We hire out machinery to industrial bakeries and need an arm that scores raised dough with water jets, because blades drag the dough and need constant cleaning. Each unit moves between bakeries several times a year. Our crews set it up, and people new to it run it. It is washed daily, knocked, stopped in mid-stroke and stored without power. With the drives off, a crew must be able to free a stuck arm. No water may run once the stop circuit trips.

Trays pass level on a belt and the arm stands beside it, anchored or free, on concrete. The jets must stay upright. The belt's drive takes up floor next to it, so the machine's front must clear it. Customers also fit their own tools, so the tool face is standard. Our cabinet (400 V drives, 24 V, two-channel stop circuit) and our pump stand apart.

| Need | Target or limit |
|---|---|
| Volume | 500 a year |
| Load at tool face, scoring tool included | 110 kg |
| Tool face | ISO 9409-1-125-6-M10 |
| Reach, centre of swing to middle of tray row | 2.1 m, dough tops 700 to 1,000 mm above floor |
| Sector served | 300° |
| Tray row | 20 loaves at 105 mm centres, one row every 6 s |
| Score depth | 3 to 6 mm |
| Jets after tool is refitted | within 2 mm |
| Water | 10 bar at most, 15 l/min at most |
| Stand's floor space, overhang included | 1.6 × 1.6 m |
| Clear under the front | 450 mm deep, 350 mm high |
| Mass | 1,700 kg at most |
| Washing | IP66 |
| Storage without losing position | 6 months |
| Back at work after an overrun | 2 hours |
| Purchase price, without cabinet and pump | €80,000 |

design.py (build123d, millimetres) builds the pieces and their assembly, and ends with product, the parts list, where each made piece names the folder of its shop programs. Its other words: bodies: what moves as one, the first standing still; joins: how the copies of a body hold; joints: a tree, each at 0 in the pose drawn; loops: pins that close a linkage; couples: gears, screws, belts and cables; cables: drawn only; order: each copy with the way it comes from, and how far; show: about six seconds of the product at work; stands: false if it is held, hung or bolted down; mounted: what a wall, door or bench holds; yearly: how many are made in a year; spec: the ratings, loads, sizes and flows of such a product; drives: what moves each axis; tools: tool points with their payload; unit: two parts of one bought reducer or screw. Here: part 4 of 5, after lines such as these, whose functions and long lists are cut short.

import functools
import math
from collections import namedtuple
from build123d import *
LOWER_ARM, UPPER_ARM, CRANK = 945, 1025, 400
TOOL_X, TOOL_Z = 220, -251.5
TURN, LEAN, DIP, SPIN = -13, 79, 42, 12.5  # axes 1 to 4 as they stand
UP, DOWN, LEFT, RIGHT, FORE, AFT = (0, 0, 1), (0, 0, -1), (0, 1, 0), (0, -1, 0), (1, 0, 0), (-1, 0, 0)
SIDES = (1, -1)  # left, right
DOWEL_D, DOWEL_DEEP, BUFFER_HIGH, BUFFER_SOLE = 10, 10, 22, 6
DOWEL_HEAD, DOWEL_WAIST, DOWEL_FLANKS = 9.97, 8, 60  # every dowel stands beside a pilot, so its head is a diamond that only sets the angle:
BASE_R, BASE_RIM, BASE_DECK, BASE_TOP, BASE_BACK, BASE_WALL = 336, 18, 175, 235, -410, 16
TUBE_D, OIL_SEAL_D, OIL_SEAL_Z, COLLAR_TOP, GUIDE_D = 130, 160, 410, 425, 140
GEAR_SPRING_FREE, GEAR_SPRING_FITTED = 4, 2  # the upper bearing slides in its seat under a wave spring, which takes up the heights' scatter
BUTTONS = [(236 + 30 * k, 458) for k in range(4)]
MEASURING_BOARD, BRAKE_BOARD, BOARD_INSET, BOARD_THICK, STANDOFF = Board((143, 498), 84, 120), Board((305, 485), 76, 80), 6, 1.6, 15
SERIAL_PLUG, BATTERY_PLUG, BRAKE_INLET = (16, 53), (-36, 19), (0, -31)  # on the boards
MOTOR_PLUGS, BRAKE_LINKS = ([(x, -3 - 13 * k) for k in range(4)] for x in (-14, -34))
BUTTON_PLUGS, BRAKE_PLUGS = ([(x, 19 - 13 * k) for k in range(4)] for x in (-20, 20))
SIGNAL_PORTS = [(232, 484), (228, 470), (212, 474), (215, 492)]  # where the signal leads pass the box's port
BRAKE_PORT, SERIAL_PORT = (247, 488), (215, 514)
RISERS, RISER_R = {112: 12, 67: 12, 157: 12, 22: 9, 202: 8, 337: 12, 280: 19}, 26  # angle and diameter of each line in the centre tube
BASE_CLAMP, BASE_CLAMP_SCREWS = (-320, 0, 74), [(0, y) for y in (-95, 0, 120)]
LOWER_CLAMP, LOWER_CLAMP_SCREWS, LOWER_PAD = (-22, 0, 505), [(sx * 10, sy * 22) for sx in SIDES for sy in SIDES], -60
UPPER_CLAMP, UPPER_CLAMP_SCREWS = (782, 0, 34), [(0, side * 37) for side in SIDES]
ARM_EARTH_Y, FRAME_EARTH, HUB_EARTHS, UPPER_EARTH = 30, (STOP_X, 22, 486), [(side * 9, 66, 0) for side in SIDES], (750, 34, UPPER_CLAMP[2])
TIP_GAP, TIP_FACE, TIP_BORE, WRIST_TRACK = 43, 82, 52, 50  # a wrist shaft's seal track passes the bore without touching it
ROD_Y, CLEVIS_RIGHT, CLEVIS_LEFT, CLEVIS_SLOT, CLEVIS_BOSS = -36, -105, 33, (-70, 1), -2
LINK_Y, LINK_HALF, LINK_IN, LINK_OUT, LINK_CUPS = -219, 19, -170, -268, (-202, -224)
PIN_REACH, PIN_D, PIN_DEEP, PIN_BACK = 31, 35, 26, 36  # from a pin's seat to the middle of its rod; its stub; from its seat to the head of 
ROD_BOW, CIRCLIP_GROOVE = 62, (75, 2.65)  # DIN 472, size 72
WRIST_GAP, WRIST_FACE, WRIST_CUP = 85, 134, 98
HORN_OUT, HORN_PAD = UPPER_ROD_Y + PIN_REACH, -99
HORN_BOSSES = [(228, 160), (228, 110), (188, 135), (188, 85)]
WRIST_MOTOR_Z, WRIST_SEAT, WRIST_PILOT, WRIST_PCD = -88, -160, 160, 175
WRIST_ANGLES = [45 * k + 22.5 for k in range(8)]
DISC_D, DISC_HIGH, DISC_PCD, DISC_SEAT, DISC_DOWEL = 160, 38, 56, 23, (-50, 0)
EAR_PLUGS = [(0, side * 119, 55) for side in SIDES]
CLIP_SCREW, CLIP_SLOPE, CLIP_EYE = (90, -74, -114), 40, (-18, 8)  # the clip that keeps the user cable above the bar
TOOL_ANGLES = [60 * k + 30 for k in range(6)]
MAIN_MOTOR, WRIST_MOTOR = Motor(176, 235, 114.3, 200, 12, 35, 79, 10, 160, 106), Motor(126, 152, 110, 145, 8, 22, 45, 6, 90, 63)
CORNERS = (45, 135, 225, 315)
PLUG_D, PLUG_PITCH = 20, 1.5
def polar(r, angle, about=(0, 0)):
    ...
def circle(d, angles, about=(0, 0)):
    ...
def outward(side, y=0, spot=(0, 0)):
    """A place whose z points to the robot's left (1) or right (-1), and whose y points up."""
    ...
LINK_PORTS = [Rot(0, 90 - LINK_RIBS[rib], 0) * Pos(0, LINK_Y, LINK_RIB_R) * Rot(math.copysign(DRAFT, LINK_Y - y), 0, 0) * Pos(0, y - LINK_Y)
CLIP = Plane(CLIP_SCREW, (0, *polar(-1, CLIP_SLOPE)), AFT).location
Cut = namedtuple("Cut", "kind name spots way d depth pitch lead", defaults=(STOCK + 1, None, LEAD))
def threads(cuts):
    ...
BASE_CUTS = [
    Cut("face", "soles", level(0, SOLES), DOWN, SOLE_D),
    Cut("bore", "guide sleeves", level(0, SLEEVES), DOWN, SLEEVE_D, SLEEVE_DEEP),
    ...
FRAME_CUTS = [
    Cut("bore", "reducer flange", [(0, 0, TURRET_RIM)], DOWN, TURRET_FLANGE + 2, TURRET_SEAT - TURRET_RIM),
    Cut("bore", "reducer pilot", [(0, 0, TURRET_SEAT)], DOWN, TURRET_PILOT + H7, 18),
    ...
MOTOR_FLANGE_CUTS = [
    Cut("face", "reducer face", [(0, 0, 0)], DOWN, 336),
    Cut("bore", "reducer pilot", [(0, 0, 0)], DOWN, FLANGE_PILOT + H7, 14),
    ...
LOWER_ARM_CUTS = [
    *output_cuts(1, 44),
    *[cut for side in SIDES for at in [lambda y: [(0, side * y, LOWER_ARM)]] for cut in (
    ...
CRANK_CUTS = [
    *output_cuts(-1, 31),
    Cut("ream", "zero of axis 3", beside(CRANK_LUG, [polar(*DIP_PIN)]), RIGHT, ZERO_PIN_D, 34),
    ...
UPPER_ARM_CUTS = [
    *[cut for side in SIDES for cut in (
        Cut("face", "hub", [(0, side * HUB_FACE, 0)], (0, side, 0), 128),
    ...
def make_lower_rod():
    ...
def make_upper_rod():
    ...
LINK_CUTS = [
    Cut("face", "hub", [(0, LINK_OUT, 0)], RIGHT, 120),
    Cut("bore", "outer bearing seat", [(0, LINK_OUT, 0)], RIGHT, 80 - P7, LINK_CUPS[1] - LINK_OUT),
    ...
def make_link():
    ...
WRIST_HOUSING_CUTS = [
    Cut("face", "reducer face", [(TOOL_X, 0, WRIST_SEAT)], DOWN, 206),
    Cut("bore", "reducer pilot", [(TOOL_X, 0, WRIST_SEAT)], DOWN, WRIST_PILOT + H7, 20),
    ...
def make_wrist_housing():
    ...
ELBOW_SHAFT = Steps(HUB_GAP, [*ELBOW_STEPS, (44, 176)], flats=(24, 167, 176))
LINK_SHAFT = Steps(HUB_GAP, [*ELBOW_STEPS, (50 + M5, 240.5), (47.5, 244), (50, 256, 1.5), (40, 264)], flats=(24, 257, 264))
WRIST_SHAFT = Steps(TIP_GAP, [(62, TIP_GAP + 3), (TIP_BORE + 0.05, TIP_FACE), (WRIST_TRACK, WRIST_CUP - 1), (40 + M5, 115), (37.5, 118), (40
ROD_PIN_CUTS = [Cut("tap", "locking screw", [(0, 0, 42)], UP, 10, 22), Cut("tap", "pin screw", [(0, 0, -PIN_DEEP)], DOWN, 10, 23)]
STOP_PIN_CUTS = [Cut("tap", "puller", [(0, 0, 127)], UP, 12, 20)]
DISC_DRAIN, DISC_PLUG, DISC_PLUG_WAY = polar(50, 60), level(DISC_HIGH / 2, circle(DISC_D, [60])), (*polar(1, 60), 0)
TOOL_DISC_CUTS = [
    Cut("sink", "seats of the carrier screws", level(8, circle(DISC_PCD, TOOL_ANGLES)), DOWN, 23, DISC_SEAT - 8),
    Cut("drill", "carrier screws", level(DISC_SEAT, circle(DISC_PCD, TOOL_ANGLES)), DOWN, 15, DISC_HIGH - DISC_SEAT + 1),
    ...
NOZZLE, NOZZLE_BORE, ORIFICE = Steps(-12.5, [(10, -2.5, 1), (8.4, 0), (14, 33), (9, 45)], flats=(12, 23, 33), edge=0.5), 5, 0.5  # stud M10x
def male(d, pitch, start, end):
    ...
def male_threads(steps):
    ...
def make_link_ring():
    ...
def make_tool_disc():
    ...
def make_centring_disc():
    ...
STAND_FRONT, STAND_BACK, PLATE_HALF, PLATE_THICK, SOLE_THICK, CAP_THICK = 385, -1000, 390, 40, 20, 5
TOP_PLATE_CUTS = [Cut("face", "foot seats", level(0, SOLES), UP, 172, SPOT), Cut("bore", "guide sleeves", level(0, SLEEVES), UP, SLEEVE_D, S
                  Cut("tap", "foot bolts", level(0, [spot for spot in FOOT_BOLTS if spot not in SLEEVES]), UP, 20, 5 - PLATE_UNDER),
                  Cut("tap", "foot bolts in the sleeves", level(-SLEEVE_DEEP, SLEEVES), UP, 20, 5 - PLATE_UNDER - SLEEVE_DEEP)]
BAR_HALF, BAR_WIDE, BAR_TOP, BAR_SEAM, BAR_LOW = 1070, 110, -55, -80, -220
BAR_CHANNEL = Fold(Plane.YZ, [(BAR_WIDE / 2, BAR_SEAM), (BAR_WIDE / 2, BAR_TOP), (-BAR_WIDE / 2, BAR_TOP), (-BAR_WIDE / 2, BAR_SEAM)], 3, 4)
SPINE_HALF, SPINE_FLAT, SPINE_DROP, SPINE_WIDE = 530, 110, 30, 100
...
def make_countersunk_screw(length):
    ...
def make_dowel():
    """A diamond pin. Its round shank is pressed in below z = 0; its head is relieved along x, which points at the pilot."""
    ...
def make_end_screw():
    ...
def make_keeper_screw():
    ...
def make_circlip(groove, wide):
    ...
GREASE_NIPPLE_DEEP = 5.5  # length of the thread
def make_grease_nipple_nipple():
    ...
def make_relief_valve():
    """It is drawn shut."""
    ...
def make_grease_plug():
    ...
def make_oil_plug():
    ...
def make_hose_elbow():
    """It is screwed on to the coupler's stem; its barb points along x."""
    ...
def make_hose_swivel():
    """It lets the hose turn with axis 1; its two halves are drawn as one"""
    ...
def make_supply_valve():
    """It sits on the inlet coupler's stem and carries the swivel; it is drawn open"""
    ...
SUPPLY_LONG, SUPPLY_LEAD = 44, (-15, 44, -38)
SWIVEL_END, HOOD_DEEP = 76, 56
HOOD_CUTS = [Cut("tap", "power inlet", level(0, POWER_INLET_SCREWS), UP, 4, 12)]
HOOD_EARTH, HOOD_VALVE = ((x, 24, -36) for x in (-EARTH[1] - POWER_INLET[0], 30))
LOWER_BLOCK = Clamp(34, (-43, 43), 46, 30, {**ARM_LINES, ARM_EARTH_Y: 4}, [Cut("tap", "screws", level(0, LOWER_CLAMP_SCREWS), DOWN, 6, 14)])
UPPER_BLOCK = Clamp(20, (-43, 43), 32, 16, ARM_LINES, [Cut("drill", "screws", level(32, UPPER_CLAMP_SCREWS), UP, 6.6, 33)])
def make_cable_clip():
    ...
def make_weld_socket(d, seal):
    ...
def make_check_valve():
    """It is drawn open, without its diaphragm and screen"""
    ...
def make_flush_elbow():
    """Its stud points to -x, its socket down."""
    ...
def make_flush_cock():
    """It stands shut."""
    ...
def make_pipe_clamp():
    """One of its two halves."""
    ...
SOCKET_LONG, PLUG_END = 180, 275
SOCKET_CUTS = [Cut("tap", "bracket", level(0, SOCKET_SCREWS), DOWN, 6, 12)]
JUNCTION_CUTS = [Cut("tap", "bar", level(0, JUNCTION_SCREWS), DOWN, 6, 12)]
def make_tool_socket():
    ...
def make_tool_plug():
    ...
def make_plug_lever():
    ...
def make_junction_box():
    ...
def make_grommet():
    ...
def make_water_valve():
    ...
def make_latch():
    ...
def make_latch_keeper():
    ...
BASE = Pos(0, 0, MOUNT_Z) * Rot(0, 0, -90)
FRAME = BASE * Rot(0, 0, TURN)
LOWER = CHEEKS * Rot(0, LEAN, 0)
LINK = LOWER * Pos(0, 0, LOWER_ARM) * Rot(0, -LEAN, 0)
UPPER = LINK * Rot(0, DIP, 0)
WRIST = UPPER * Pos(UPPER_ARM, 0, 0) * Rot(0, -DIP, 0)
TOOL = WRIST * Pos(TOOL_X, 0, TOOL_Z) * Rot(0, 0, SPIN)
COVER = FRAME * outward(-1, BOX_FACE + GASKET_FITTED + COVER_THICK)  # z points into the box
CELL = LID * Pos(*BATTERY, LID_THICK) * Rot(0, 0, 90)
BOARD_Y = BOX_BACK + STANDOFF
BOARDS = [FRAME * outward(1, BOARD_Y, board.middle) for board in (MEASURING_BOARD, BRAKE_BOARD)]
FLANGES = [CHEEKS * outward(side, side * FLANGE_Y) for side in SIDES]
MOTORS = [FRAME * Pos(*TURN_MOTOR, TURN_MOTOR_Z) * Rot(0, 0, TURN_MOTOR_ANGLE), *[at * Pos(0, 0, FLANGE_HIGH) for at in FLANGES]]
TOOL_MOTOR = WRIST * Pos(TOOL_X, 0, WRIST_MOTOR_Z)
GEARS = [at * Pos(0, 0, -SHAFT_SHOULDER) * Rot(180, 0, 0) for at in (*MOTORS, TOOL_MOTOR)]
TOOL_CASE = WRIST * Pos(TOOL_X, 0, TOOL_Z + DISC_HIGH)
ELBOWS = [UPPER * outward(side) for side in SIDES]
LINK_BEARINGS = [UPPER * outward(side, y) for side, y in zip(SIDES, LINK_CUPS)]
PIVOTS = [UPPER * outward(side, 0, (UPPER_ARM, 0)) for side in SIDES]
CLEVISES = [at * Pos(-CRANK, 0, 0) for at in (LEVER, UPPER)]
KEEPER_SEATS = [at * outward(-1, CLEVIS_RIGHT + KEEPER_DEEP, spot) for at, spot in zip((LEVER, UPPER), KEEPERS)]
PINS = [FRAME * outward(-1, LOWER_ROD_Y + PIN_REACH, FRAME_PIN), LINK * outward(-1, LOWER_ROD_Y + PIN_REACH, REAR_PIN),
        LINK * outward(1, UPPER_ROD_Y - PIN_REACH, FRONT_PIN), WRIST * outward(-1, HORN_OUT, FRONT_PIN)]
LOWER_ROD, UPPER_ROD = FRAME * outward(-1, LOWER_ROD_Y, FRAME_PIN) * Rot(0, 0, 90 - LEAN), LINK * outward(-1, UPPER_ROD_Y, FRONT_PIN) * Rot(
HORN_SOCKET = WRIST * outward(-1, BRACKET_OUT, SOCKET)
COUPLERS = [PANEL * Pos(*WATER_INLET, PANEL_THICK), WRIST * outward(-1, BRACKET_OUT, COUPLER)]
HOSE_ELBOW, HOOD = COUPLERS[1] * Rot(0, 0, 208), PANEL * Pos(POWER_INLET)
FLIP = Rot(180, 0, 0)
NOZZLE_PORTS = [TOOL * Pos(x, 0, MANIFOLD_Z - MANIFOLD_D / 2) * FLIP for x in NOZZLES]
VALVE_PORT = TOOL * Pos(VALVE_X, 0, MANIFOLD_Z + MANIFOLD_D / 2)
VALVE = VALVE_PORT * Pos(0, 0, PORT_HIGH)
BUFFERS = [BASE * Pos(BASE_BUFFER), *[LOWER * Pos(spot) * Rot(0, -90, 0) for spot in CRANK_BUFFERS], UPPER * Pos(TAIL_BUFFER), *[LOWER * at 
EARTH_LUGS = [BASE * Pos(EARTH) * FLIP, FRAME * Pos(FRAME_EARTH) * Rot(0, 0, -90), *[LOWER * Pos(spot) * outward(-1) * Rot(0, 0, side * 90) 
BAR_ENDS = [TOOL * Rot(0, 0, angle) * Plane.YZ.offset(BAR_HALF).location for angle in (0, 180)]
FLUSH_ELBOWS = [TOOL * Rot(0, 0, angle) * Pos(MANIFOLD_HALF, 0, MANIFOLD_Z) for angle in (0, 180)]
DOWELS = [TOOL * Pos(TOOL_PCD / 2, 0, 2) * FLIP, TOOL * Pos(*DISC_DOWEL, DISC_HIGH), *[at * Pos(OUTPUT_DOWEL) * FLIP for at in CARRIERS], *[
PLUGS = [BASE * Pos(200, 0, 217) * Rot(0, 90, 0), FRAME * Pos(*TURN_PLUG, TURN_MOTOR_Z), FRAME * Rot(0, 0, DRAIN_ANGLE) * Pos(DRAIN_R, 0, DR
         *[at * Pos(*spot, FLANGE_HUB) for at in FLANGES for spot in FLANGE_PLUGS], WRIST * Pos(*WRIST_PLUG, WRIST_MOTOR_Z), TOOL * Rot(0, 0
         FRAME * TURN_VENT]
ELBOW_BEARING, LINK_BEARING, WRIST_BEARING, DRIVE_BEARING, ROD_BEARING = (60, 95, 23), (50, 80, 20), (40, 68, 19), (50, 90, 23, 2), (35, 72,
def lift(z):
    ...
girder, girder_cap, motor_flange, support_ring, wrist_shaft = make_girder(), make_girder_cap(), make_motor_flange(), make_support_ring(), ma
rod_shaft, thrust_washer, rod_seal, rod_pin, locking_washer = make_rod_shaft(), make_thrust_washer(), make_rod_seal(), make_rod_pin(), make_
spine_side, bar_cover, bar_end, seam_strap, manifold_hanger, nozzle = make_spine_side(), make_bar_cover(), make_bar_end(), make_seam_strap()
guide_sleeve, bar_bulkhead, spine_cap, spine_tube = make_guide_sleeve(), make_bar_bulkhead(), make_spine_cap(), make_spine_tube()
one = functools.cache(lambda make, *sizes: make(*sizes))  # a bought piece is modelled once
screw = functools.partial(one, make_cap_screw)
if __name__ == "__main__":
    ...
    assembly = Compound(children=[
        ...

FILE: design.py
        *[at * one(ring, 8.4, 24, 0, 2) for at in KEEPER_SEATS],  # Keeper washer
        *[at * lift(2) * one(make_keeper_screw) for at in KEEPER_SEATS],  # Keeper screw
        *[at * outward(-1, CLEVIS_BOSS) * thrust_washer for at in CLEVISES],  # Thrust washer
        *[at * outward(side, ROD_Y + side * 28) * rod_seal for side in SIDES for at in CLEVISES],  # Rod seal
        *[at * outward(1, ROD_Y - 11.5) * one(make_bearing_outer, *DRIVE_BEARING) for at in CLEVISES],  # Drive rod bearing outer ring
        *[at * outward(1, ROD_Y - 11.5) * one(make_bearing_inner, *DRIVE_BEARING) for at in CLEVISES],  # Drive rod bearing inner ring
        LINK * make_link(),  # Link-1
        ELBOWS[1] * make_link_ring(),  # Link ring-1
        ELBOWS[1] * lift(168) * make_o_ring(49.5),  # Link O-ring-1
        ELBOWS[1] * lift(181) * make_block_disc(),  # Block disc-1
        ELBOWS[1] * lift(171) * make_lip_seal(62, 80, 8),  # Link seal-1
        *[at * one(make_taper_cup, *LINK_BEARING) for at in LINK_BEARINGS],  # Link bearing outer ring
        *[at * one(make_taper_cone, *LINK_BEARING) for at in LINK_BEARINGS],  # Link bearing inner ring
        LINK_BEARINGS[1] * lift(LINK_BEARING[2]) * make_lock_nut(50, 70, 11),  # Link nut-1
        ELBOWS[1] * lift(-LINK_OUT) * make_cap(80, 10),  # Link cap-1
        LINK * LINK_PORTS[0] * make_grease_nipple_nipple(),  # Grease nipple-1
        *[LINK * at * one(make_relief_valve) for at in LINK_PORTS[1:]],  # Relief valve
        UPPER_ROD * make_upper_rod(),  # Upper rod-1
        LOWER_ROD * make_lower_rod(),  # Lower rod-1
        *[at * Pos(x, 0, 11.5) * one(make_circlip, CIRCLIP_GROOVE, 5) for at, length in ((LOWER_ROD, LOWER_ARM), (UPPER_ROD, UPPER_ARM)) for x in (0, length)],  # Circlip
        *[at * rod_pin for at in PINS],  # Rod pin
        *[at * lift(-PIN_BACK) * FLIP * one(make_countersunk_screw, 30) for at in PINS],  # Pin screw
        *[at * lift(PIN_REACH - 11.5) * one(make_bearing_outer, *ROD_BEARING) for at in PINS],  # Rod bearing outer ring
        *[at * lift(PIN_REACH - 11.5) * one(make_bearing_inner, *ROD_BEARING) for at in PINS],  # Rod bearing inner ring
        *[at * lift(PIN_REACH) * way * lift(-22) * one(make_lip_seal, 50, 72, 7) for way in (Pos(), FLIP) for at in PINS],  # Sealing ring
        *[at * locking_washer for at in PINS],  # Locking washer
        *[at * lift(58) * one(make_countersunk_screw, 35) for at in PINS],  # Locking screw
        WRIST * make_wrist_housing(),  # Wrist housing-1
        *[at * wrist_shaft for at in PIVOTS],  # Wrist shaft
        *[at * lift(WRIST_GAP + 2) * one(make_lip_seal, WRIST_TRACK, 62, 7) for at in PIVOTS],  # Wrist seal
        *[at * lift(WRIST_CUP) * one(make_taper_cup, *WRIST_BEARING) for at in PIVOTS],  # Wrist bearing outer ring
        *[at * lift(WRIST_CUP) * one(make_taper_cone, *WRIST_BEARING) for at in PIVOTS],  # Wrist bearing inner ring
        *[at * lift(WRIST_CUP + WRIST_BEARING[2]) * one(make_lock_nut, 40, 58, 9) for at in PIVOTS],  # Wrist nut
        *[at * lift(125) * one(make_cap, 19, 6) for at in PIVOTS],  # Small cap
        *[at * lift(WRIST_FACE) * one(make_cap, 68, 8) for at in PIVOTS],  # Wrist cap
        *[WRIST * Pos(spot) * one(make_grease_plug) for spot in EAR_PLUGS],  # Grease plug
        WRIST * CLIP * make_cable_clip(),  # Cable clip-1
        WRIST * CLIP * lift(1.6) * screw(6, 12),  # Clip screw-1
        TOOL_MOTOR * make_motor_case(WRIST_MOTOR),  # Wrist motor case-1
        TOOL_MOTOR * make_motor_stator(WRIST_MOTOR),  # Wrist motor stator-1
        TOOL_MOTOR * make_motor_rotor(WRIST_MOTOR),  # Wrist motor rotor-1
        *[TOOL_MOTOR * lift(z) * one(make_motor_bearing, WRIST_MOTOR) for z in (6, 0.57 * WRIST_MOTOR.length)],  # Wrist motor bearing
        TOOL_MOTOR * make_motor_brake(WRIST_MOTOR),  # Wrist motor brake-1
        TOOL_MOTOR * make_motor_resolver(WRIST_MOTOR),  # Wrist motor resolver-1
        TOOL_MOTOR * make_motor_cover(WRIST_MOTOR),  # Wrist motor cover-1
        TOOL_MOTOR * lift(-4) * make_o_ring(105),  # Wrist motor O-ring-1
        *[TOOL_MOTOR * Pos(*spot, 18) * screw(8, 30) for spot in circle(WRIST_MOTOR.pcd, CORNERS)],  # Wrist motor screw
        GEARS[3] * make_input_gear(WRIST_MOTOR, TOOL_REDUCER, TOOL_INPUT),  # Tool input gear-1
        TOOL_CASE * make_reducer_case(TOOL_REDUCER),  # Tool reducer case-1
        TOOL * lift(DISC_HIGH) * make_reducer_carrier(TOOL_REDUCER),  # Tool reducer carrier-1
        TOOL * lift(DISC_HIGH) * make_reducer_gears(TOOL_REDUCER),  # Tool reducer cycloid set-1
        WRIST * Pos(TOOL_X, 0, WRIST_SEAT + 6) * make_o_ring(155),  # Tool reducer O-ring-1
        *[TOOL_CASE * Pos(*spot, TOOL_REDUCER.flange_z[0]) * FLIP * screw(8, 35) for spot in circle(WRIST_PCD, WRIST_ANGLES)],  # Tool reducer screw
        TOOL * make_tool_disc(),  # Tool disc-1
        TOOL * Pos(*DISC_DRAIN, DISC_HIGH - 1.2) * make_o_ring(9),  # Drain O-ring-1
        *[TOOL * Pos(*spot, DISC_SEAT) * FLIP * screw(14, 35) for spot in circle(DISC_PCD, TOOL_ANGLES)],  # Disc screw
        *[at * one(make_oil_plug) for at in PLUGS],  # Oil plug
        WRIST * make_horn_bracket(),  # Horn bracket-1
        *[WRIST * outward(1, HORN_PAD + HORN_BRACKET.thick, spot) * screw(8, 14) for spot in HORN_BOSSES[:2]],  # Bracket screw
        HOSE_ELBOW * make_hose_elbow(),  # Hose elbow-1
        COUPLERS[0] * make_supply_valve(),  # Supply valve-1
        COUPLERS[0] * lift(-SUPPLY_LONG) * make_hose_swivel(),  # Hose swivel-1
        HORN_SOCKET * make_tool_socket(),  # Tool socket-1
        HORN_SOCKET * make_tool_plug(),  # Tool plug-1
        *[HORN_SOCKET * Rot(0, 0, angle) * one(make_plug_lever) for angle in (0, 180)],  # Plug lever
        *[HORN_SOCKET * Pos(*spot, -HORN_BRACKET.thick) * FLIP * screw(6, 12) for spot in SOCKET_SCREWS],  # Socket screw
        TOOL * make_centring_disc(),  # Centring disc-1
        *[at * one(make_dowel) for at in DOWELS],  # Dowel
        TOOL * make_spine_top(),  # Spine top-1
        *[TOOL * outward(side, side * (SPINE_WIDE / 2 - SPINE_LEDGE - CAP_THICK)) * spine_side for side in SIDES],  # Spine side
        *[TOOL * Rot(0, 0, angle) * Plane.YZ.offset(SPINE_HALF).location * spine_cap for angle in (0, 180)],  # Spine cap
        *[TOOL * Pos(spot) * spine_tube for spot in SPINE_SCREWS],  # Spine tube
        *[TOOL * Pos(*spot, SPINE_TUBE_END) * FLIP * screw(10, 80) for spot in SPINE_SCREWS],  # Tool screw
        TOOL * make_bar_channel(),  # Bar channel-1
        *[at * lift(-CAP_THICK) * bar_bulkhead for at in BAR_ENDS],  # Bar bulkhead
        *[at * bar_end for at in BAR_ENDS],  # Bar end
        *[at * Pos(*spot, CAP_THICK) * one(make_end_screw) for at in BAR_ENDS for spot in BAR_END_SCREWS],  # End screw
        *[TOOL * outward(side, side * BAR_WIDE / 2) * seam_strap for side in SIDES],  # Seam strap
        *[TOOL * Rot(0, 0, angle) * bar_cover for angle in (180, 0)],  # Bar cover
        *[TOOL * outward(side, side * BAR_WIDE / 2, (x, BAR_SEAM)) * one(make_latch) for x, side in LATCHES],  # Latch
        *[TOOL * outward(side, side * BAR_WIDE / 2, (x, BAR_SEAM)) * one(make_latch_keeper) for x, side in LATCHES],  # Latch keeper
        TOOL * lift(MANIFOLD_Z) * make_manifold(),  # Manifold-1
        *[TOOL * outward(1, CLAMP_HALF, (x, MANIFOLD_Z)) * manifold_hanger for x in HANGERS],  # Manifold hanger
        *[TOOL * outward(side, 0, (x, MANIFOLD_Z)) * one(make_pipe_clamp) for side in SIDES for x in HANGERS],  # Pipe clamp
        *[TOOL * outward(-1, -CLAMP_HALF, (x, MANIFOLD_Z)) * Pos(spot) * screw(6, 45) for x in HANGERS for spot in PIPE_SCREWS],  # Pipe screw
        *[at * one(make_flush_elbow) for at in FLUSH_ELBOWS],  # Flush elbow
        *[at * Pos(ELBOW_REACH, 0, -ELBOW_DROP) * FLIP * one(make_flush_cock) for at in FLUSH_ELBOWS],  # Flush cock
        *[at * one(make_weld_socket, 10, 10.9) for at in NOZZLE_PORTS],  # Nozzle socket
        *[at * lift(PORT_HIGH) * one(make_check_valve) for at in NOZZLE_PORTS],  # Check valve
        *[at * lift(PORT_HIGH + CHECK_HIGH - 1) * one(make_o_ring, 8.1, 1.6) for at in NOZZLE_PORTS],  # Nozzle O-ring
        *[at * lift(PORT_HIGH + CHECK_HIGH) * nozzle for at in NOZZLE_PORTS],  # Nozzle
        VALVE_PORT * make_weld_socket(12, 13.3),  # Valve socket-1
        VALVE * make_water_valve(),  # Water valve-1
        TOOL * Pos(VALVE_X, 0, BAR_TOP) * make_grommet(),  # Grommet-1
        TOOL * Pos(JUNCTION_X, 0, BAR_TOP) * make_junction_box(),  # Junction box-1
        *[TOOL * Pos(JUNCTION_X + x, y, BAR_TOP - BAR_CHANNEL.thick) * FLIP * screw(6, 12) for x, y in JUNCTION_SCREWS],  # Junction screw
    ])


# ======== The product

def spot(place, *point):
    return [round(v, 3) for v in (place * Pos(*point)).position]


def way(place, vector=UP, length=1):
    return [round(v * length, 6) for v in ((place * Pos(vector)).position - place.position).normalized()]


def some(name, *numbers):
    return [f"{name}-{n}" for n in numbers]


def run(name, last, first=1):
    return some(name, *range(first, last + 1))


def nth(number, *names):
    return [f"{name}-{number}" for name in names]


def rings(name, number):
    return nth(number, f"{name} bearing outer ring", f"{name} bearing inner ring")


def motor_parts(name, number):
    """The parts of a motor that stand still."""
    return nth(number, *[f"{name} {part}" for part in ("case", "stator", "brake", "resolver", "cover")]) + some(f"{name} bearing", 2 * number - 1, 2 * number)


def made(material, finish, *names, **more):
    return {name: {"folder": name.lower().replace(" ", "_"), "material": material, "finish": finish, **more} for name in names}


def bought(what, material, finish, grams, **more):
    return {"bought": what, "material": material, "finish": finish, "grams": grams, **more}


def bearing(name, what, grams):
    outer = 0.24 if "taper" in what else 0.34
    return {f"{name} bearing {part} ring": bought(what, "bearing steel 100Cr6", "ground steel", round(grams * share)) for part, share in (("outer", outer), ("inner", 1 - outer))}


def motor(name, what, m, grams):
    parts = (("case", "aluminium A380", WHITE, 0.29), ("stator", "electrical steel M270-35A", "copper", 0.25), ("rotor", "steel C45", "steel", 0.22), ("bearing", "bearing steel 100Cr6", "ground steel", 0.01),
             ("brake", "steel C45", "blackened steel", 0.13), ("resolver", "electrical steel M270-35A", "brass", 0.01), ("cover", "aluminium A380", WHITE, 0.08))
    return {f"{name} {part}": bought(what, material, finish, round(grams * share), threads=threads(shaft_cuts(m)) * (part == "rotor")) for part, material, finish, share in parts}


def reducer(name, what, r, grams, shares=(0.3, 0.43, 0.27)):
    return {f"{name} reducer {part}": bought(what, ALLOY, finish, round(grams * share), threads=threads(cuts))
            for share, (part, finish, cuts) in zip(shares, (("case", WHITE, r.case_cuts), ("carrier", WHITE, r.carrier_cuts), ("cycloid set", "ground steel", [])))}


def hinge(name, on, moves, place, axis=UP, **more):
    return {"name": name, "type": "hinge", "on": on, "moves": moves, "at": spot(place, 0, 0, 0), "axis": way(place, axis), **more}


def put(copies, place, vector=UP, travel=100):
    return {"put": copies, "from": way(place, vector), "travel": travel}


def steer(copies, place, *moves):
    return {"put": copies, "path": [way(place, vector, length) for vector, length in moves]}


def group(name, first, *steps):
    return {"group": name, "steps": [{"put": first}, *steps]}


def cable(d, finish, *stretches):
    """Each stretch: a body, its place, and points on it. A point is (x, y, z), followed by the cable's heading where that is fixed."""
    points = [(body, Vector(spot(place, *p[:3])), p[3:] and way(place, p[3])) for body, place, *ps in stretches for p in ps]
    chords = [(b[1] - a[1]).normalized() for a, b in zip(points, points[1:])]
    return {"d": d, "finish": finish, "through": [[body, list(at), heading or way(Pos(), a + b)] for (body, at, heading), a, b in zip(points, chords[:1] + chords, chords + chords[-1:])]}


WHITE, STAINLESS, RUBBER = "#f1f0ea paint", "stainless steel", "black rubber"
IRON, ALLOY, INOX = "ductile iron", "alloy steel 42CrMo4", "stainless steel 304"
TURN_UNIT = "hollow cycloidal reducer, size 320, ratio 35.6, 3136 N m, 7840 N m peak, with output bearings, centre gear and its lower ball bearing"
SHOULDER_UNIT = "cycloidal reducer, size 500, through-bolt type, ratio 192.75, 4900 N m, 12250 N m peak, with output bearings and input gear"
TOOL_UNIT = "cycloidal reducer, size 40, ratio 57, 412 N m, 1029 N m peak, with output bearings and input gear"
TOOL_CONNECTOR, LATCH = "heavy-duty connector, size 24B, surface housing and hood with two levers, 16 A", "weld-on toggle latch 75 x 26 with keeper, stainless, 750 N"
# Screws are of class 12.9, stainless at the bar and the horn; screws and slotted nuts are set with threadlocker, which also seals the output screws.
SCREWS = {"Panel": "6x16", "Inlet": "4x20", "Carrier": "16x60", "Turret": "12x60", "Pinion": "8x20", "Input gear": "8x90", "Motor": "12x35", "Cheek": "12x65", "Case": "8x35", "Output": "12x100", "Cover": "6x16",
          "Earth": "6x8", "Sync": "4x8", "Guide": "4x30", "Clamp": "6x40", "Arm clamp": "6x50", "Base clamp": "6x60", "Board": "4x8", "Buffer": "8x16", "Arm buffer": "6x16", "Wrist motor": "8x30",
          "Tool reducer": "8x35", "Disc": "14x35", "Bracket": "8x14", "Socket": "6x12", "Clip": "6x12", "Tool": "10x80", "Junction": "6x12", "Pipe": "6x45"}
O_RINGS = {"Base": 24, "Turret": 365, "Motor": 109, "Flange": 235, "Output": OUTPUT_SEAL, "Link": 49.5, "Wrist motor": 105, "Tool reducer": 155, "Drain": 9}


def riser(x, y, angle, r=RISER_R):
    """From the connector plate through its clamp, in a loop through the base, and up the centre tube."""
    u, v = polar(r, angle)
    return (("base", BASE, (x, y, PANEL_Z, FORE), (max(x, BASE_CLAMP[0]) + 15, y, PANEL_Z, FORE), (-130, v, 62 - u, FORE), (u, v, 215, UP)),
            ("frame", FRAME, (u, v, COLLAR_TOP, UP), (u, v, COLLAR_TOP + 15, UP)))


def from_box(board, plug, x, z):
    """From a plug on a board, over and out by the box's port."""
    u, v = board.middle[0] - plug[0], board.middle[1] + plug[1]
    return "frame", FRAME, (u, BOARD_Y + 2, v, LEFT), ((u + x) / 2, BOARD_Y + 44, (v + z) / 2), (x, BOARD_Y, z, RIGHT), (x, 135, z, RIGHT)


def button_loop(k):
    """A button's lead runs to the box's rear and back, so that the cover can be laid beside the box with its plugs in."""
    y = BOARD_Y + 55 - 4 * k
    return "frame", FRAME, (BUTTONS[k][0] - 28, y, 440, AFT), (132, y, 440, AFT), (108, y + 14, 462), (132, y + 28, 484, FORE), (292 - 4 * k, y + 28, 484, FORE)


def battery_loop(side):
    """It lets the battery come out with its lid, to where a hand reaches its plug."""
    return "frame", FRAME * lift(2 * side), (295, 208, 532, AFT), (205, 254, 536), (135, 258, 544, AFT), (112, 248, 528), (135, 236, 512, FORE)


def up_the_arms(y):
    """Through the lower arm's clamp; the waves below and above it give the shoulder and the elbow their slack."""
    return (("lower arm", LOWER, (36, y + 22, 170), (100, y, 310), *[(LOWER_CLAMP[0] + LOWER_BLOCK.middle, y, LOWER_CLAMP[2] - side * 20, UP) for side in SIDES], (48, y, 640), (-16, y, 800, UP)),
            ("upper arm", UPPER, (25, y, 40), (200, y, 118), (520, y, 88)))


def through_arms(y):
    """Across the shoulder, elbow and wrist axes, so that the way grows by 40 at most."""
    return ("frame", FRAME, (205, y + 25, 610, (1, 0, 5))), ("lower arm", LOWER, (12, y + 25, 45)), *up_the_arms(y), ("upper arm", UPPER, (UPPER_CLAMP[0], y, UPPER_CLAMP[2] + UPPER_BLOCK.middle, FORE), (945, y, 20))


def on_lug(body, n):
    return body, EARTH_LUGS[n - 1], (-14, 0, 2)


def to_motor(n, k):
    spots, heading = motor_glands(MAIN_MOTOR if n < 4 else WRIST_MOTOR)
    return "frame" if n < 4 else "wrist", (*MOTORS, TOOL_MOTOR)[n - 1], (*spots[k], -Vector(heading))


def on_frame(*points):
    return "frame", FRAME, *points


LEAD_WHITE, LEAD_GREY, LEAD_EARTH, SUPPLY_X = "#ecebe4 rubber", "#8d9094 rubber", "#9acd32 rubber", BASE_BACK + 19
# The leads are robot cable in an abrasion sleeve, good for a twist of 360 degrees a metre each way; axis 1 asks 260.
CABLES = [
    # earth: the base from the power inlet, frame and wrist by the fourth core of each power lead, and both arms from the frame
    cable(5, LEAD_EARTH, ("base", HOOD, (HOOD_EARTH[0], 0, -19, DOWN), (*HOOD_EARTH, LEFT)), on_lug("base", 1)),
    cable(4, LEAD_EARTH, on_lug("frame", 2), on_frame((290, 58, 540), (296, 60, 640), (232, 60, 705)), on_lug("lower arm", 3)),
    cable(4, LEAD_EARTH, on_lug("lower arm", 4), ("lower arm", LOWER, (6, 58, 60)), *up_the_arms(ARM_EARTH_Y), on_lug("upper arm", 5)),
    # power leads
    cable(12, LEAD_WHITE, *riser(SUPPLY_X, 102, 112), on_frame((8, 75, 484), (30, 170, 478), (32, 245, 520), (26, 254, 590)), to_motor(1, 0)),
    cable(12, LEAD_WHITE, *riser(SUPPLY_X, 82, 67), on_frame((32, 72, 484), (52, 160, 474), (58, 270, 476), (130, 335, 480), (232, 410, 484), (248, 505, 510), (248, 552, 585)), to_motor(2, 0)),
    cable(12, LEAD_WHITE, *riser(SUPPLY_X, 22, 157), on_frame((30, -25, 510), (160, -85, 494), (240, -180, 484), (268, -400, 482), (272, -505, 510), (272, -552, 585)), to_motor(3, 0)),
    cable(9, RUBBER, *riser(SUPPLY_X, 42, 22), on_frame((70, 22, 490), (160, 44, 530)), *through_arms(22), ("wrist", WRIST, (30, 24, -4), (90, 50, -10), (140, 84, -44), (195, 84, -78)), to_motor(4, 0)),
    # signal leads: resolver, brake and thermistor
    *[cable(8, finish, from_box(MEASURING_BOARD, plug, *port), *way_there, to_motor(n, 1)) for n, (plug, port, (finish, *way_there)) in enumerate(zip(MOTOR_PLUGS, SIGNAL_PORTS, (
        (LEAD_WHITE, on_frame((170, 88, 492), (85, 105, 510), (48, 170, 535), (46, 222, 590))),
        (LEAD_WHITE, on_frame((170, 100, 474), (85, 112, 490), (54, 170, 492), (60, 270, 492), (140, 322, 488), (255, 410, 478), (274, 512, 500), (274, 564, 585))),
        (LEAD_WHITE, on_frame((215, 0, 468), (215, -180, 478), (244, -400, 474), (246, -512, 500), (246, -564, 585))),
        (RUBBER, on_frame((205, 62, 520)), *through_arms(9), ("wrist", WRIST, (30, 12, -4), (85, 38, -10), (130, 68, -36), (168, 74, -62))))), 1)],
    # 24 V and release for the brake board; supply and serial line for the measuring board
    cable(7, RUBBER, *riser(SUPPLY_X, 62, 0, 0), on_frame((50, 28, 520), (170, 74, 512), *[(BRAKE_PORT[0], y, BRAKE_PORT[1], LEFT) for y in (135, BOARD_Y)], (276, BOARD_Y + 44, 471)),
          ("frame", BOARDS[1], (*BRAKE_INLET, 2, DOWN))),
    cable(8, RUBBER, *riser(SUPPLY_X - 2, -SIGNAL_INLETS[0][0], 202), on_frame((30, 30, 535), (165, 85, 528), *[(SERIAL_PORT[0], y, SERIAL_PORT[1], LEFT) for y in (135, BOARD_Y)], (175, BOARD_Y + 44, 528)),
          ("frame", BOARDS[0], (*SERIAL_PLUG, 2, DOWN))),
    # in the box: each brake's pair to the measuring board, which passes it on to the motor's plug, each button's pair, and the battery's pair
    *[cable(3, "red rubber", ("frame", BOARDS[1], (*plug, 2, UP)), ("frame", FRAME, (x, BOARD_Y + 56, z)), ("frame", BOARDS[0], (*end, 2, DOWN))) for plug, (x, z), end in zip(BRAKE_PLUGS, SIGNAL_PORTS, BRAKE_LINKS)],
    *[cable(3, "yellow rubber", ("frame", COVER, (*BUTTONS[k], 30, UP)), button_loop(k), ("frame", BOARDS[1], (*plug, 14, DOWN), (*plug, 2, DOWN))) for k, plug in enumerate(BUTTON_PLUGS)],
    *[cable(1.6, finish, ("frame", CELL, (2 * side, -26, 38, UP)), battery_loop(side), ("frame", BOARDS[0] * Pos(0, side), (*BATTERY_PLUG, 2, DOWN))) for side, finish in zip(SIDES, (RUBBER, "red rubber"))],
    # the supply valve's lead
    cable(5, LEAD_GREY, ("base", HOOD, (HOOD_VALVE[0], 0, -19, DOWN), (*HOOD_VALVE, LEFT)), ("base", HOOD * Pos(HOOD_VALVE), (0, 11, 0, LEFT), (24, 35, 0, FORE)), ("base", COUPLERS[0], (*SUPPLY_LEAD, FORE))),
    # user cable and water hose, to the bracket on the wrist's horn
    cable(12, RUBBER, *riser(SUPPLY_X - 2, -SIGNAL_INLETS[1][0], 337), on_frame((75, 0, 490), (160, 18, 530)), *through_arms(-5),
          ("wrist", WRIST, (22, -6, -44)), ("wrist", WRIST * CLIP, *[(x, *CLIP_EYE, FORE) for x in (-8, 8)]), ("wrist", WRIST, (140, -200, -230), (200, -320, -188)),
          ("wrist", HORN_SOCKET, (0, -95, SOCKET_LONG - 28, LEFT))),

    cable(19, "#1f5fc4 rubber", *riser(BASE_BACK - PANEL_THICK + SUPPLY_LONG + SWIVEL_END, -WATER_INLET[0], 280), on_frame((60, -20, 490), (160, -2, 530)), *through_arms(-22),
          ("wrist", WRIST, (14, -22, -40), (4, -52, -125), (36, -138, -136), (110, -165, -70)), ("wrist", HOSE_ELBOW, (36, 0, -40, AFT))),
    # from the bracket to the bar: water tube, valve cable and valve lead
    cable(12, "#dcdad2 rubber", ("wrist", COUPLERS[1], (0, 0, 52, UP)), ("wrist", WRIST, (325, -322, -18), (400, -275, -82)),
          ("tool", TOOL, (360, -119, 117), (500, 25, 45), (720, 205, -66), (840, 178, -45), (925, 90, 5), (VALVE_X, 0, -50, DOWN)), ("tool", VALVE, (0, 0, 52, DOWN))),
    cable(11, LEAD_GREY, ("wrist", HORN_SOCKET, (0, -85, PLUG_END - 25, RIGHT)), ("wrist", WRIST, (225, -458, -260)), ("tool", TOOL, (160, -400, -130), (620, -170, 20), (750, -50, 125), (692, -5, 172), (JUNCTION_X, 0, BAR_TOP + 177, DOWN))),
    cable(6, LEAD_GREY, ("tool", TOOL, (JUNCTION_X, 0, BAR_TOP, DOWN), (JUNCTION_X + 70, 0, MANIFOLD_Z + 52)), ("tool", VALVE, (-56, 0, 20, FORE))),
]


def shoulder_reducer(n):
    """It goes through its cheek on to the arm's pilot and is screwed to both from outside; the motor flange closes it."""
    at = FLANGES[n - 1]
    return [group(f"reducer {n}", nth(n, "Shoulder reducer case", "Shoulder reducer carrier", "Shoulder reducer cycloid set"), put([f"Output O-ring-{n}", f"Dowel-{n + 2}"], at, DOWN)),
            *[put(copies, at, travel=160) for copies in (nth(n + 4, "Dowel"), [f"@reducer {n}"], some("Case screw", 2 * n - 1, 2 * n), run("Output screw", 18 * n, 18 * n - 17), nth(n, "Flange O-ring"),
                                                         nth(n, "Motor flange"), run("Cheek screw", 16 * n, 16 * n - 15), some("Oil plug", 2 * n + 2, 2 * n + 3))]]


def earthed(n, travel=200):
    return [put(nth(n, name), EARTH_LUGS[n - 1], travel=travel) for name in ("Earth lug", "Earth screw")]


def pinned(n):
    return [put(nth(n, "Rod pin"), PINS[n - 1]), put(nth(n, "Pin screw"), PINS[n - 1], DOWN)]


def buffered(*numbers):
    return [put(nth(n, name), BUFFERS[n - 1]) for n in numbers for name in ("Buffer", "Buffer screw")]


def main_motor(n, *gear):
    at = MOTORS[n - 1]
    return [group(f"motor {n}", motor_parts("Motor", n) + nth(n, "Motor rotor"), *[put([copy], at, DOWN, 160) for copy in (f"Motor O-ring-{n}", *gear)]),
            put([f"@motor {n}"], at, travel=170), put(run("Motor screw", 4 * n, 4 * n - 3), at, travel=270)]


def elbow_side(n, shaft):
    return [put(copies, ELBOWS[n - 1], travel=240) for copies in ([shaft], nth(n, "V-ring"), rings("Elbow", n), nth(n, "T-ring"), nth(n + 2, "V-ring"), nth(n, "Support ring"), nth(n, "Elbow nut"))]


def wrist_side(n):
    return [steer(nth(n, "Wrist shaft"), WRIST, ((0, -SIDES[n - 1], 0), 84.5), ((1, 0, 2), 160)),
            *[put(copies, PIVOTS[n - 1]) for copies in (nth(n, "Wrist seal"), rings("Wrist", n), nth(n, "Wrist nut"), nth(n, "Small cap"), nth(n, "Wrist cap"))]]


def pose(seconds, turn, lean, dip, spin):
    return {"move": {"axis 1": turn - TURN, "axis 2": lean - LEAN, "axis 3": dip - DIP, "axis 4": spin - SPIN}, "seconds": seconds}


product = {
    "name": "Water-jet dough scoring robot",
    "yearly": 500,
    "pieces": {
        **made(INOX, STAINLESS, "Sole plate", "Pedestal", "Girder", "Girder cap", "Horn bracket", "Spine top", "Spine side", "Spine cap", "Spine tube", "Bar channel", "Bar end", "Seam strap", "Bar cover",
               "Centring disc", "Block disc", "Connector plate", "Guide sleeve", "Turn sync plate", "Tool sync plate"),
        **made(INOX, STAINLESS, "Manifold", threads=threads(MANIFOLD_CUTS)),
        **made(INOX, STAINLESS, "Manifold hanger", threads=threads(HANGER_CUTS)),
        **made(INOX, STAINLESS, "Bar bulkhead", threads=threads(BULKHEAD_CUTS)),
        **made(INOX, STAINLESS, "Top plate", threads=threads(TOP_PLATE_CUTS)),
        **made(INOX, STAINLESS, "Nozzle", threads=male_threads(NOZZLE)),
        **made(INOX, STAINLESS, "Clamp shelf", threads=threads(SHELF_CUTS)),
        **made(IRON, WHITE, "Base", threads=threads(BASE_CUTS)),
        **made(IRON, WHITE, "Frame", threads=threads(FRAME_CUTS)),
        **made(IRON, WHITE, "Lower arm", threads=threads(LOWER_ARM_CUTS)),
        **made(IRON, WHITE, "Upper arm", threads=threads(UPPER_ARM_CUTS)),
        **made(IRON, WHITE, "Wrist housing", threads=threads(WRIST_HOUSING_CUTS)),
        **made(IRON, WHITE, "Crank", threads=threads(CRANK_CUTS)),
        **made(IRON, WHITE, "Motor flange", threads=threads(MOTOR_FLANGE_CUTS)),
        **made(IRON, WHITE, "Link", threads=threads(LINK_CUTS)),
        **made(IRON, WHITE, "Drive rod"),
        **made("aluminium A356", WHITE, "Upper rod", "Lower rod"),  # A356-T6, yield 190 MPa at least; the heat treatment counts as part of the casting
        **made("aluminium 5052-H32", WHITE, "Box cover", "Button guard", "Battery lid"),
        **made("foam", RUBBER, "Box gasket", "Lid gasket"),
        **made(ALLOY, WHITE, "Elbow shaft", threads=male_threads(ELBOW_SHAFT)),
        **made(ALLOY, "blackened steel", "Link shaft", threads=male_threads(LINK_SHAFT)),
        **made(ALLOY, "blackened steel", "Wrist shaft", threads=male_threads(WRIST_SHAFT)),
        **made(ALLOY, WHITE, "Rod pin", threads=threads(ROD_PIN_CUTS)),
        **made(ALLOY, WHITE, "Rod shaft"),
        **made("steel C45", WHITE, "Support ring", "Locking washer"),
        **made(ALLOY, WHITE, "Stop pin", threads=threads(STOP_PIN_CUTS)),
        **made("steel C45", "blackened steel", "Thrust washer", "Link ring", "Pinion washer"),
        **made("steel C45", "blackened steel", "Tool disc", threads=threads(TOOL_DISC_CUTS)),
        **made("case-hardening steel 16MnCr5", "ground steel", "Pinion"),
        **made("acetal (POM)", "white plastic", "Rod seal", "Cable guide"),
        **made("FR4", "green plastic", "Measuring board", "Brake board"),
        **motor("Motor", "AC servo motor 400 V 5 kW, 24 N m, 72 N m peak, 4000 rpm at most, with resolver and 24 V 44 N m brake", MAIN_MOTOR, 25000),
        **motor("Wrist motor", "AC servo motor 400 V 1.5 kW, 7 N m, 21 N m peak, 4000 rpm at most, with resolver and 24 V brake", WRIST_MOTOR, 6500),
        **reducer("Turn", TURN_UNIT, TURN_REDUCER, 80000), **reducer("Shoulder", SHOULDER_UNIT, SHOULDER_REDUCER, 56000, (0.4, 0.4, 0.2)), **reducer("Tool", TOOL_UNIT, TOOL_REDUCER, 9500),
        "Centre gear": bought(TURN_UNIT, "case-hardening steel 16MnCr5", "ground steel", 12000),
        "Shoulder input gear": bought(SHOULDER_UNIT, "case-hardening steel 16MnCr5", "ground steel", 1050),
        "Tool input gear": bought(TOOL_UNIT, "case-hardening steel 16MnCr5", "ground steel", 200),
        **bearing("Gear", "thin section ball bearing 150 x 166 x 8", 200), **bearing("Turn reducer", TURN_UNIT, 200),
        "Gear spring": bought(f"wave spring for a 166 mm bore, 0.8 thick, 8 waves, free {GEAR_SPRING_FREE}, 230 N at {GEAR_SPRING_FITTED}", "spring steel", "blackened steel", 9, flexible=True),
        **bearing("Crank", "sealed spherical roller bearing BS2-2212-2RS, 60 x 110 x 34, static rating 166 kN", 1300),
        **bearing("Elbow", "taper roller bearing 32012, 60 x 95 x 23", 590), **bearing("Link", "taper roller bearing 32010, 50 x 80 x 20", 370), **bearing("Wrist", "taper roller bearing 32008, 40 x 68 x 19", 270),
        **bearing("Drive rod", "spherical roller bearing 22210, 50 x 90 x 23", 600), **bearing("Rod", "spherical roller bearing 22207, 35 x 72 x 23", 440),
        "Oil seal": bought("rotary shaft seal 130 x 160 x 12", "rubber NBR", RUBBER, 130),
        "Link seal": bought("rotary shaft seal 62 x 80 x 8", "rubber NBR", RUBBER, 35),
        "Wrist seal": bought("rotary shaft seal with dust lip 50 x 62 x 7", "rubber NBR", RUBBER, 18),
        "Sealing ring": bought("rotary shaft seal 50 x 72 x 7", "rubber NBR", RUBBER, 35),
        "V-ring": bought("V-ring seal V-70A", "rubber NBR", RUBBER, 7),
        "T-ring": bought("T-ring 73 x 95 x 12, rubber-coated counterface for a V-ring", "rubber NBR", RUBBER, 70),
        "Crank cap": bought("end cap VK 100 x 10, rubber-coated steel", "rubber NBR", WHITE, 85),
        "Link cap": bought("end cap VK 80 x 10, rubber-coated steel", "rubber NBR", WHITE, 55),
        "Wrist cap": bought("end cap VK 68 x 8, rubber-coated steel", "rubber NBR", WHITE, 40),
        "Small cap": bought("end cap VK 19 x 6, rubber-coated steel", "rubber NBR", RUBBER, 4),
        **{f"{name} nut": bought(f"slotted lock nut KM{d // 5}, M{d} x {pitch}", "steel C45", finish, grams, threads=[{**male(d, pitch, 0, high), "male": False}])
           for name, d, pitch, high, grams, finish in (("Elbow", 60, 2, 11, 170, WHITE), ("Link", 50, 1.5, 11, 140, "steel"), ("Wrist", 40, 1.5, 9, 80, "steel"))},
        **{f"{name} nut": bought(f"hex lock nut M{d}x{pitch}", "brass C360", "nickel", d // 4, threads=[{**male(d, pitch, 0, 4), "male": False}]) for name, d, pitch in (("Inlet", 25, 1.5), ("Coupler", 20, 1.5), ("Button", 19, 1))},
        **{f"{name} screw": {"bought": f"ISO4762 M{size}"} for name, size in SCREWS.items()},
        **{f"{name} screw": {"bought": f"ISO4762 M{SCREWS[name]}", "finish": WHITE} for name in ("Turret", "Cheek", "Motor", "Wrist motor", "Tool reducer")},  # painted with the robot
        **{f"{name} screw": {"bought": f"ISO4762 M{SCREWS[name]}", "material": INOX, "finish": STAINLESS} for name in ("Tool", "Junction", "Bracket", "Socket", "Clip", "Pipe")},
        "End screw": {"bought": "ISO7380 M6x10", "material": INOX, "finish": STAINLESS}, "Set screw": {"bought": "ISO4026 M10x25"},
        "Circlip": bought("bore circlip DIN 472 72 x 2.5", "spring steel", "blackened steel", 20, flexible=True),
        "Crank circlip": bought("bore circlip DIN 472 110 x 4", "spring steel", "blackened steel", 70, flexible=True),
        "Keeper washer": bought("wide washer ISO 7093, 8.4 x 24 x 2, 300 HV", "steel C45", WHITE, 6), "Keeper screw": {"bought": "ISO7380 M8x16", "finish": WHITE},
        "Pin screw": {"bought": "ISO10642 M10x30", "finish": WHITE}, "Lid nut": {"bought": "ISO10511 M4", "finish": WHITE},
        "Relief valve": bought("grease relief valve M6, opens at 0.3 bar", "free-cutting steel 11SMnPb30", "zinc steel", 3, threads=[male(6, 1, 0, -GREASE_NIPPLE_DEEP)]),
        "Grease nipple": bought("grease nipple M6, DIN 71412 A, straight", "free-cutting steel 11SMnPb30", "zinc steel", 3, threads=[male(6, 1, 0, -5.5)]),
        "Grease plug": bought("screw plug DIN908 M10x1, steel, hexagon socket 5, coated with thread sealant", "mild steel S235", WHITE, 7, threads=[male(10, 1, 0, -8)]),
        **{f"{name} O-ring": {"bought": f"ORING {bore}x3"} for name, bore in O_RINGS.items()},
        "Nozzle O-ring": {"bought": "ORING 8.1x1.6"}, "Battery nut": {"bought": "ISO10511 M4"},
        "Locking screw": {"bought": "ISO10642 M10x35"}, "Foot bolt": {"bought": "ISO4017 M20x90"}, "Foot washer": {"bought": "ISO7089 M20"},
        "Dowel": bought(f"diamond locating pin, hardened and ground, shank {DOWEL_D} s6 x {DOWEL_DEEP}, head {DOWEL_HEAD} +/- 0.005 x {DOWEL_DEEP}", "bearing steel 100Cr6", "ground steel", 10),
        **dict.fromkeys(("Oil plug", "Deck plug"), bought("screw plug DIN908 M20x1.5, steel, hexagon socket 10, coated with thread sealant", "mild steel S235", "blackened steel", 42,
                                                          threads=[male(PLUG_D, PLUG_PITCH, 0, -14)])),
        "Buffer": bought("stop damper 44 x 44 x 22, polyurethane on steel", "mild steel S235", "dark grey plastic", 110),
        "Arm buffer": bought("stop damper 84 x 28 x 50, polyurethane 95 Shore A on steel", "mild steel S235", WHITE, 210),
        "Power inlet": bought("heavy-duty connector, size 24B, bulkhead housing, 24 poles, 690 V 40 A, with flange gasket, IP67", "aluminium A380", "grey paint", 320),
        "Inlet hood": bought("rear housing for a size 24B bulkhead, with flange gasket and seven cable glands, IP67", "aluminium A380", "grey paint", 380, threads=threads(HOOD_CUTS)),
        "Signal inlet": bought("circular panel connector M25, 12 poles, 7 A, with O-ring and potted lead, IP67", "brass C360", "nickel", 70, threads=[male(25, 1.5, 0, -20)]),
        "Water coupler": bought("bulkhead quick coupling M20x1.5, bore 8, 16 bar", "stainless steel 316", STAINLESS, 170, threads=[male(20, 1.5, 0, -14), male(12, 1.5, -14, -28)]),
        "Hose elbow": bought("swivel elbow M12x1.5 with a push-lock barb for a 13 mm hose, 16 bar", "stainless steel 316", STAINLESS, 75, threads=[{**male(12, 1.5, -18, -28), "male": False}]),
        "Hose swivel": bought("straight live swivel M12x1.5 with a push-lock barb for a 13 mm hose, turns under 16 bar", "stainless steel 316", STAINLESS, 110, threads=[{**male(12, 1.5, -18, -28), "male": False}]),
        "Brake button": bought("panel push button 19 mm, momentary, IP67, 24 V 3 A", "PA6", "black plastic", 22, threads=[male(19, 1, 0, -16)]),
        "Battery": bought("lithium battery 3.6 V 17 Ah, primary cell in a flanged holder with a 0.5 A fuse and a keyed plug", "ABS", "blue plastic", 130),
        "Standoff": bought("hexagon standoff M4x15, male and female", "brass C360", "nickel", 5, threads=[male(4, 0.7, 0, -8), {**male(4, 0.7, STANDOFF, STANDOFF - 8), "male": False}]),
        "Tool socket": bought(TOOL_CONNECTOR, "aluminium A380", "#8d9094 paint", 520, threads=threads(SOCKET_CUTS)),
        "Tool plug": bought(TOOL_CONNECTOR, "aluminium A380", "#8d9094 paint", 380),
        "Plug lever": bought(TOOL_CONNECTOR, "PA6-GF30", "black plastic", 30),
        "Junction box": bought("terminal box 150 x 150 x 90, stainless, IP66, with cable gland", INOX, STAINLESS, 1400, threads=threads(JUNCTION_CUTS)),
        "Water valve": bought("solenoid valve 2/2 for water, 24 V 8 W, bore 7, 16 bar, closed at rest, with a 0.1 mm inlet strainer, on a swivel stud with O-ring", "stainless steel 316", STAINLESS, 320, threads=[male(12, 1.5, 0, -13.5)]),
        "Supply valve": bought("solenoid valve 2/2 for water, 24 V 8 W, bore 7, 16 bar, closed at rest, IP67, with a swivel nut M12x1.5", "stainless steel 316", STAINLESS, 320,
                               threads=[{**male(12, 1.5, -18, -28), "male": False}, male(12, 1.5, -14 - SUPPLY_LONG, -28 - SUPPLY_LONG)]),
        "Check valve": bought("no-drip nozzle check valve M10x1, shuts under 2 bar, 16 bar, with 0.1 mm screen and O-ring", "stainless steel 316", STAINLESS, 45,
                              threads=[male(10, 1, 0, NOZZLE.start), {**male(10, 1, CHECK_HIGH - 2.5, CHECK_HIGH - PORT_HIGH), "male": False}]),
        "Flush cock": bought("mini ball cock M14x1.5 with hose tail, bore 8, 16 bar, coated with thread sealant", "stainless steel 316", STAINLESS, 80, threads=[male(14, 1.5, 0, -10)]),
        "Flush elbow": bought("adjustable street elbow M14x1.5 with lock nut and O-ring, bore 8, 16 bar", "stainless steel 316", STAINLESS, 105,
                              threads=[{**male(14, 1.5, 0, 0), "to": [-10, 0, 0]}, *threads([Cut("tap", "flush cock", [(ELBOW_REACH, 0, -ELBOW_DROP)], DOWN, 14, 13, 1.5)])]),
        "Pipe clamp": bought("half of a pipe clamp DIN 3015, group 3, for a 20 mm tube", "PP", "green plastic", 15),
        **{f"{name} socket": bought(f"saddle weld socket M{d}x{pitch} for a 20 mm tube, with an O-ring seat", INOX, STAINLESS, 19, threads=[{**male(d, pitch, PORT_HIGH - 2.5, 0), "male": False}]) for name, d, pitch in (("Nozzle", 10, 1), ("Valve", 12, 1.5))},
        **dict.fromkeys(("Weld stud", "Lid stud"), bought("weld stud ISO13918 PT M4x12, AlMg3", "aluminium 5052-H32", "aluminium", 1, threads=[male(4, 0.7, 12, 1)])),
        "Earth lug": bought("ring terminal M6 for 6 mm2, serrated, tinned", "copper", "tin", 2),
        "Port grommet": bought("split multi-cable grommet for a 72 mm hole, six leads", "rubber NBR", RUBBER, 90),
        "Harness grommet": bought("split multi-cable grommet for a 120 mm hole, eight lines", "rubber NBR", RUBBER, 220),
        "Harness clamp": bought("two-part cable clamp for five lines, with rubber inserts", "PP", "black plastic", 45),
        "Arm clamp": bought("two-part cable clamp for five lines, with rubber inserts and a tapped foot", "aluminium 6061-T6", "aluminium", 290, threads=threads(LOWER_BLOCK.cuts)),
        "Base clamp": bought("two-part cable clamp for seven lines, with rubber inserts", "PP", "black plastic", 200),
        "Cable clip": bought("P-clip DIN 3016 for a 12 mm cable, 15 wide, rubber-lined", INOX, STAINLESS, 9),
        "Grommet": bought("push-in grommet, bore 12, for a 16 mm hole", "rubber NBR", RUBBER, 2),
        "Latch": bought(LATCH, INOX, "chrome", 45), "Latch keeper": bought(LATCH, INOX, "chrome", 5),
    },
    "bodies": {
        "base": ["Base-1"],
        "frame": [*nth(1, "Frame", "Turn reducer case", "Turret O-ring", "Gear bearing outer ring", "Oil seal", "Cable guide", "Harness grommet", "Port grommet", "Stop pin", "Box cover", "Box gasket", "Battery", "Measuring board", "Brake board",
                       "Rod pin", "Rod bearing inner ring", "Locking washer", "Locking screw", "Pin screw", "Set screw", "Button guard", "Battery lid", "Lid gasket", "Gear spring"),
                  *run("Lid stud", 4), *run("Lid nut", 4), *nth(2, "Earth lug", "Earth screw"), *run("Case screw", 4), *some("Dowel", 5, 6), "Oil plug-10",
                  *[copy for n in (1, 2, 3) for copy in motor_parts("Motor", n)], *run("Motor O-ring", 3), *run("Motor screw", 12), *run("Turret screw", 16), *run("Shoulder reducer case", 2), *run("Flange O-ring", 2),
                  *run("Motor flange", 2), *run("Cheek screw", 32), *run("Cover screw", 6), *run("Brake button", 4), *run("Button nut", 4), *run("Weld stud", 2), *run("Battery nut", 2), *run("Guide screw", 3),
                  *run("Standoff", 8), *run("Board screw", 8), *run("Oil plug", 7, 2)],
        "centre gear": nth(1, "Centre gear", "Gear bearing inner ring", "Turn reducer bearing inner ring"),
        "rotor 1": nth(1, "Motor rotor", "Pinion", "Pinion washer", "Pinion screw"),
        "rotor 2": ["Motor rotor-2", *nth(1, "Shoulder input gear", "Input gear screw")],
        "rotor 3": ["Motor rotor-3", *nth(2, "Shoulder input gear", "Input gear screw")],
        "lower arm": [*nth(1, "Lower arm", "Shoulder reducer carrier", "Shoulder reducer cycloid set", "Crank bearing outer ring", "Crank circlip", "Crank cap", "Output O-ring", "Arm clamp"), *run("Output screw", 18), "Dowel-3",
                      *run("Arm buffer", 2), *run("Arm buffer screw", 4), *run("Arm clamp screw", 4), *some("Earth lug", 3, 4), *some("Earth screw", 3, 4),
                      *some("Buffer", 2, 3, 5, 6), *some("Buffer screw", 2, 3, 5, 6), *run("Elbow bearing outer ring", 2), *run("T-ring", 2)],
        "crank": [*nth(1, "Crank", "Crank bearing inner ring", "Rod shaft", "Keeper washer", "Keeper screw", "Thrust washer", "Drive rod bearing inner ring"), *nth(2, "Shoulder reducer carrier", "Shoulder reducer cycloid set", "Output O-ring"),
                  *run("Output screw", 36, 19), "Dowel-4"],
        "drive rod": ["Drive rod-1", *run("Rod seal", 4), *run("Drive rod bearing outer ring", 2)],
        "upper arm": [*nth(1, "Upper arm", "Elbow shaft", "Link shaft", "Link ring", "Link O-ring", "Block disc", "Link nut", "Harness clamp"), *run("Clamp screw", 2), *nth(5, "Earth lug", "Earth screw"),
                      *nth(2, "Rod shaft", "Keeper washer", "Keeper screw", "Thrust washer", "Drive rod bearing inner ring"), *nth(4, "Buffer", "Buffer screw"), *run("V-ring", 4),
                      *[copy for n in (1, 2) for copy in nth(n, "Elbow bearing inner ring", "Support ring", "Elbow nut", "Link bearing inner ring", "Wrist shaft", "Wrist bearing inner ring", "Wrist nut", "Small cap")]],
        "link": [*nth(1, "Link", "Link seal", "Link cap", "Grease nipple"), *run("Relief valve", 2), *run("Link bearing outer ring", 2),
                 *[copy for n in (2, 3) for copy in nth(n, "Rod pin", "Pin screw", "Rod bearing inner ring", "Locking washer", "Locking screw")]],
        "lower rod": ["Lower rod-1", *some("Rod bearing outer ring", 1, 2), *some("Circlip", 1, 2), *some("Sealing ring", 1, 2, 5, 6)],
        "upper rod": ["Upper rod-1", *some("Rod bearing outer ring", 3, 4), *some("Circlip", 3, 4), *some("Sealing ring", 3, 4, 7, 8)],
        "wrist": [*nth(1, "Wrist housing", "Wrist motor O-ring", "Tool reducer case", "Tool reducer O-ring", "Horn bracket", "Tool socket", "Tool plug", "Hose elbow", "Tool sync plate"), *motor_parts("Wrist motor", 1), "Oil plug-8",
                  *nth(4, "Rod pin", "Pin screw", "Rod bearing inner ring", "Locking washer", "Locking screw"), *nth(1, "Cable clip", "Clip screw"),
                  *nth(2, "Water coupler", "Coupler nut"), *some("Sync screw", 3, 4), *run("Wrist motor screw", 4), *run("Tool reducer screw", 8),
                  *[copy for n in (1, 2) for copy in nth(n, "Wrist seal", "Wrist bearing outer ring", "Wrist cap", "Grease plug", "Bracket screw", "Plug lever", "Socket screw")]],
        "rotor 4": ["Wrist motor rotor-1", "Tool input gear-1", "Pinion screw-2"],
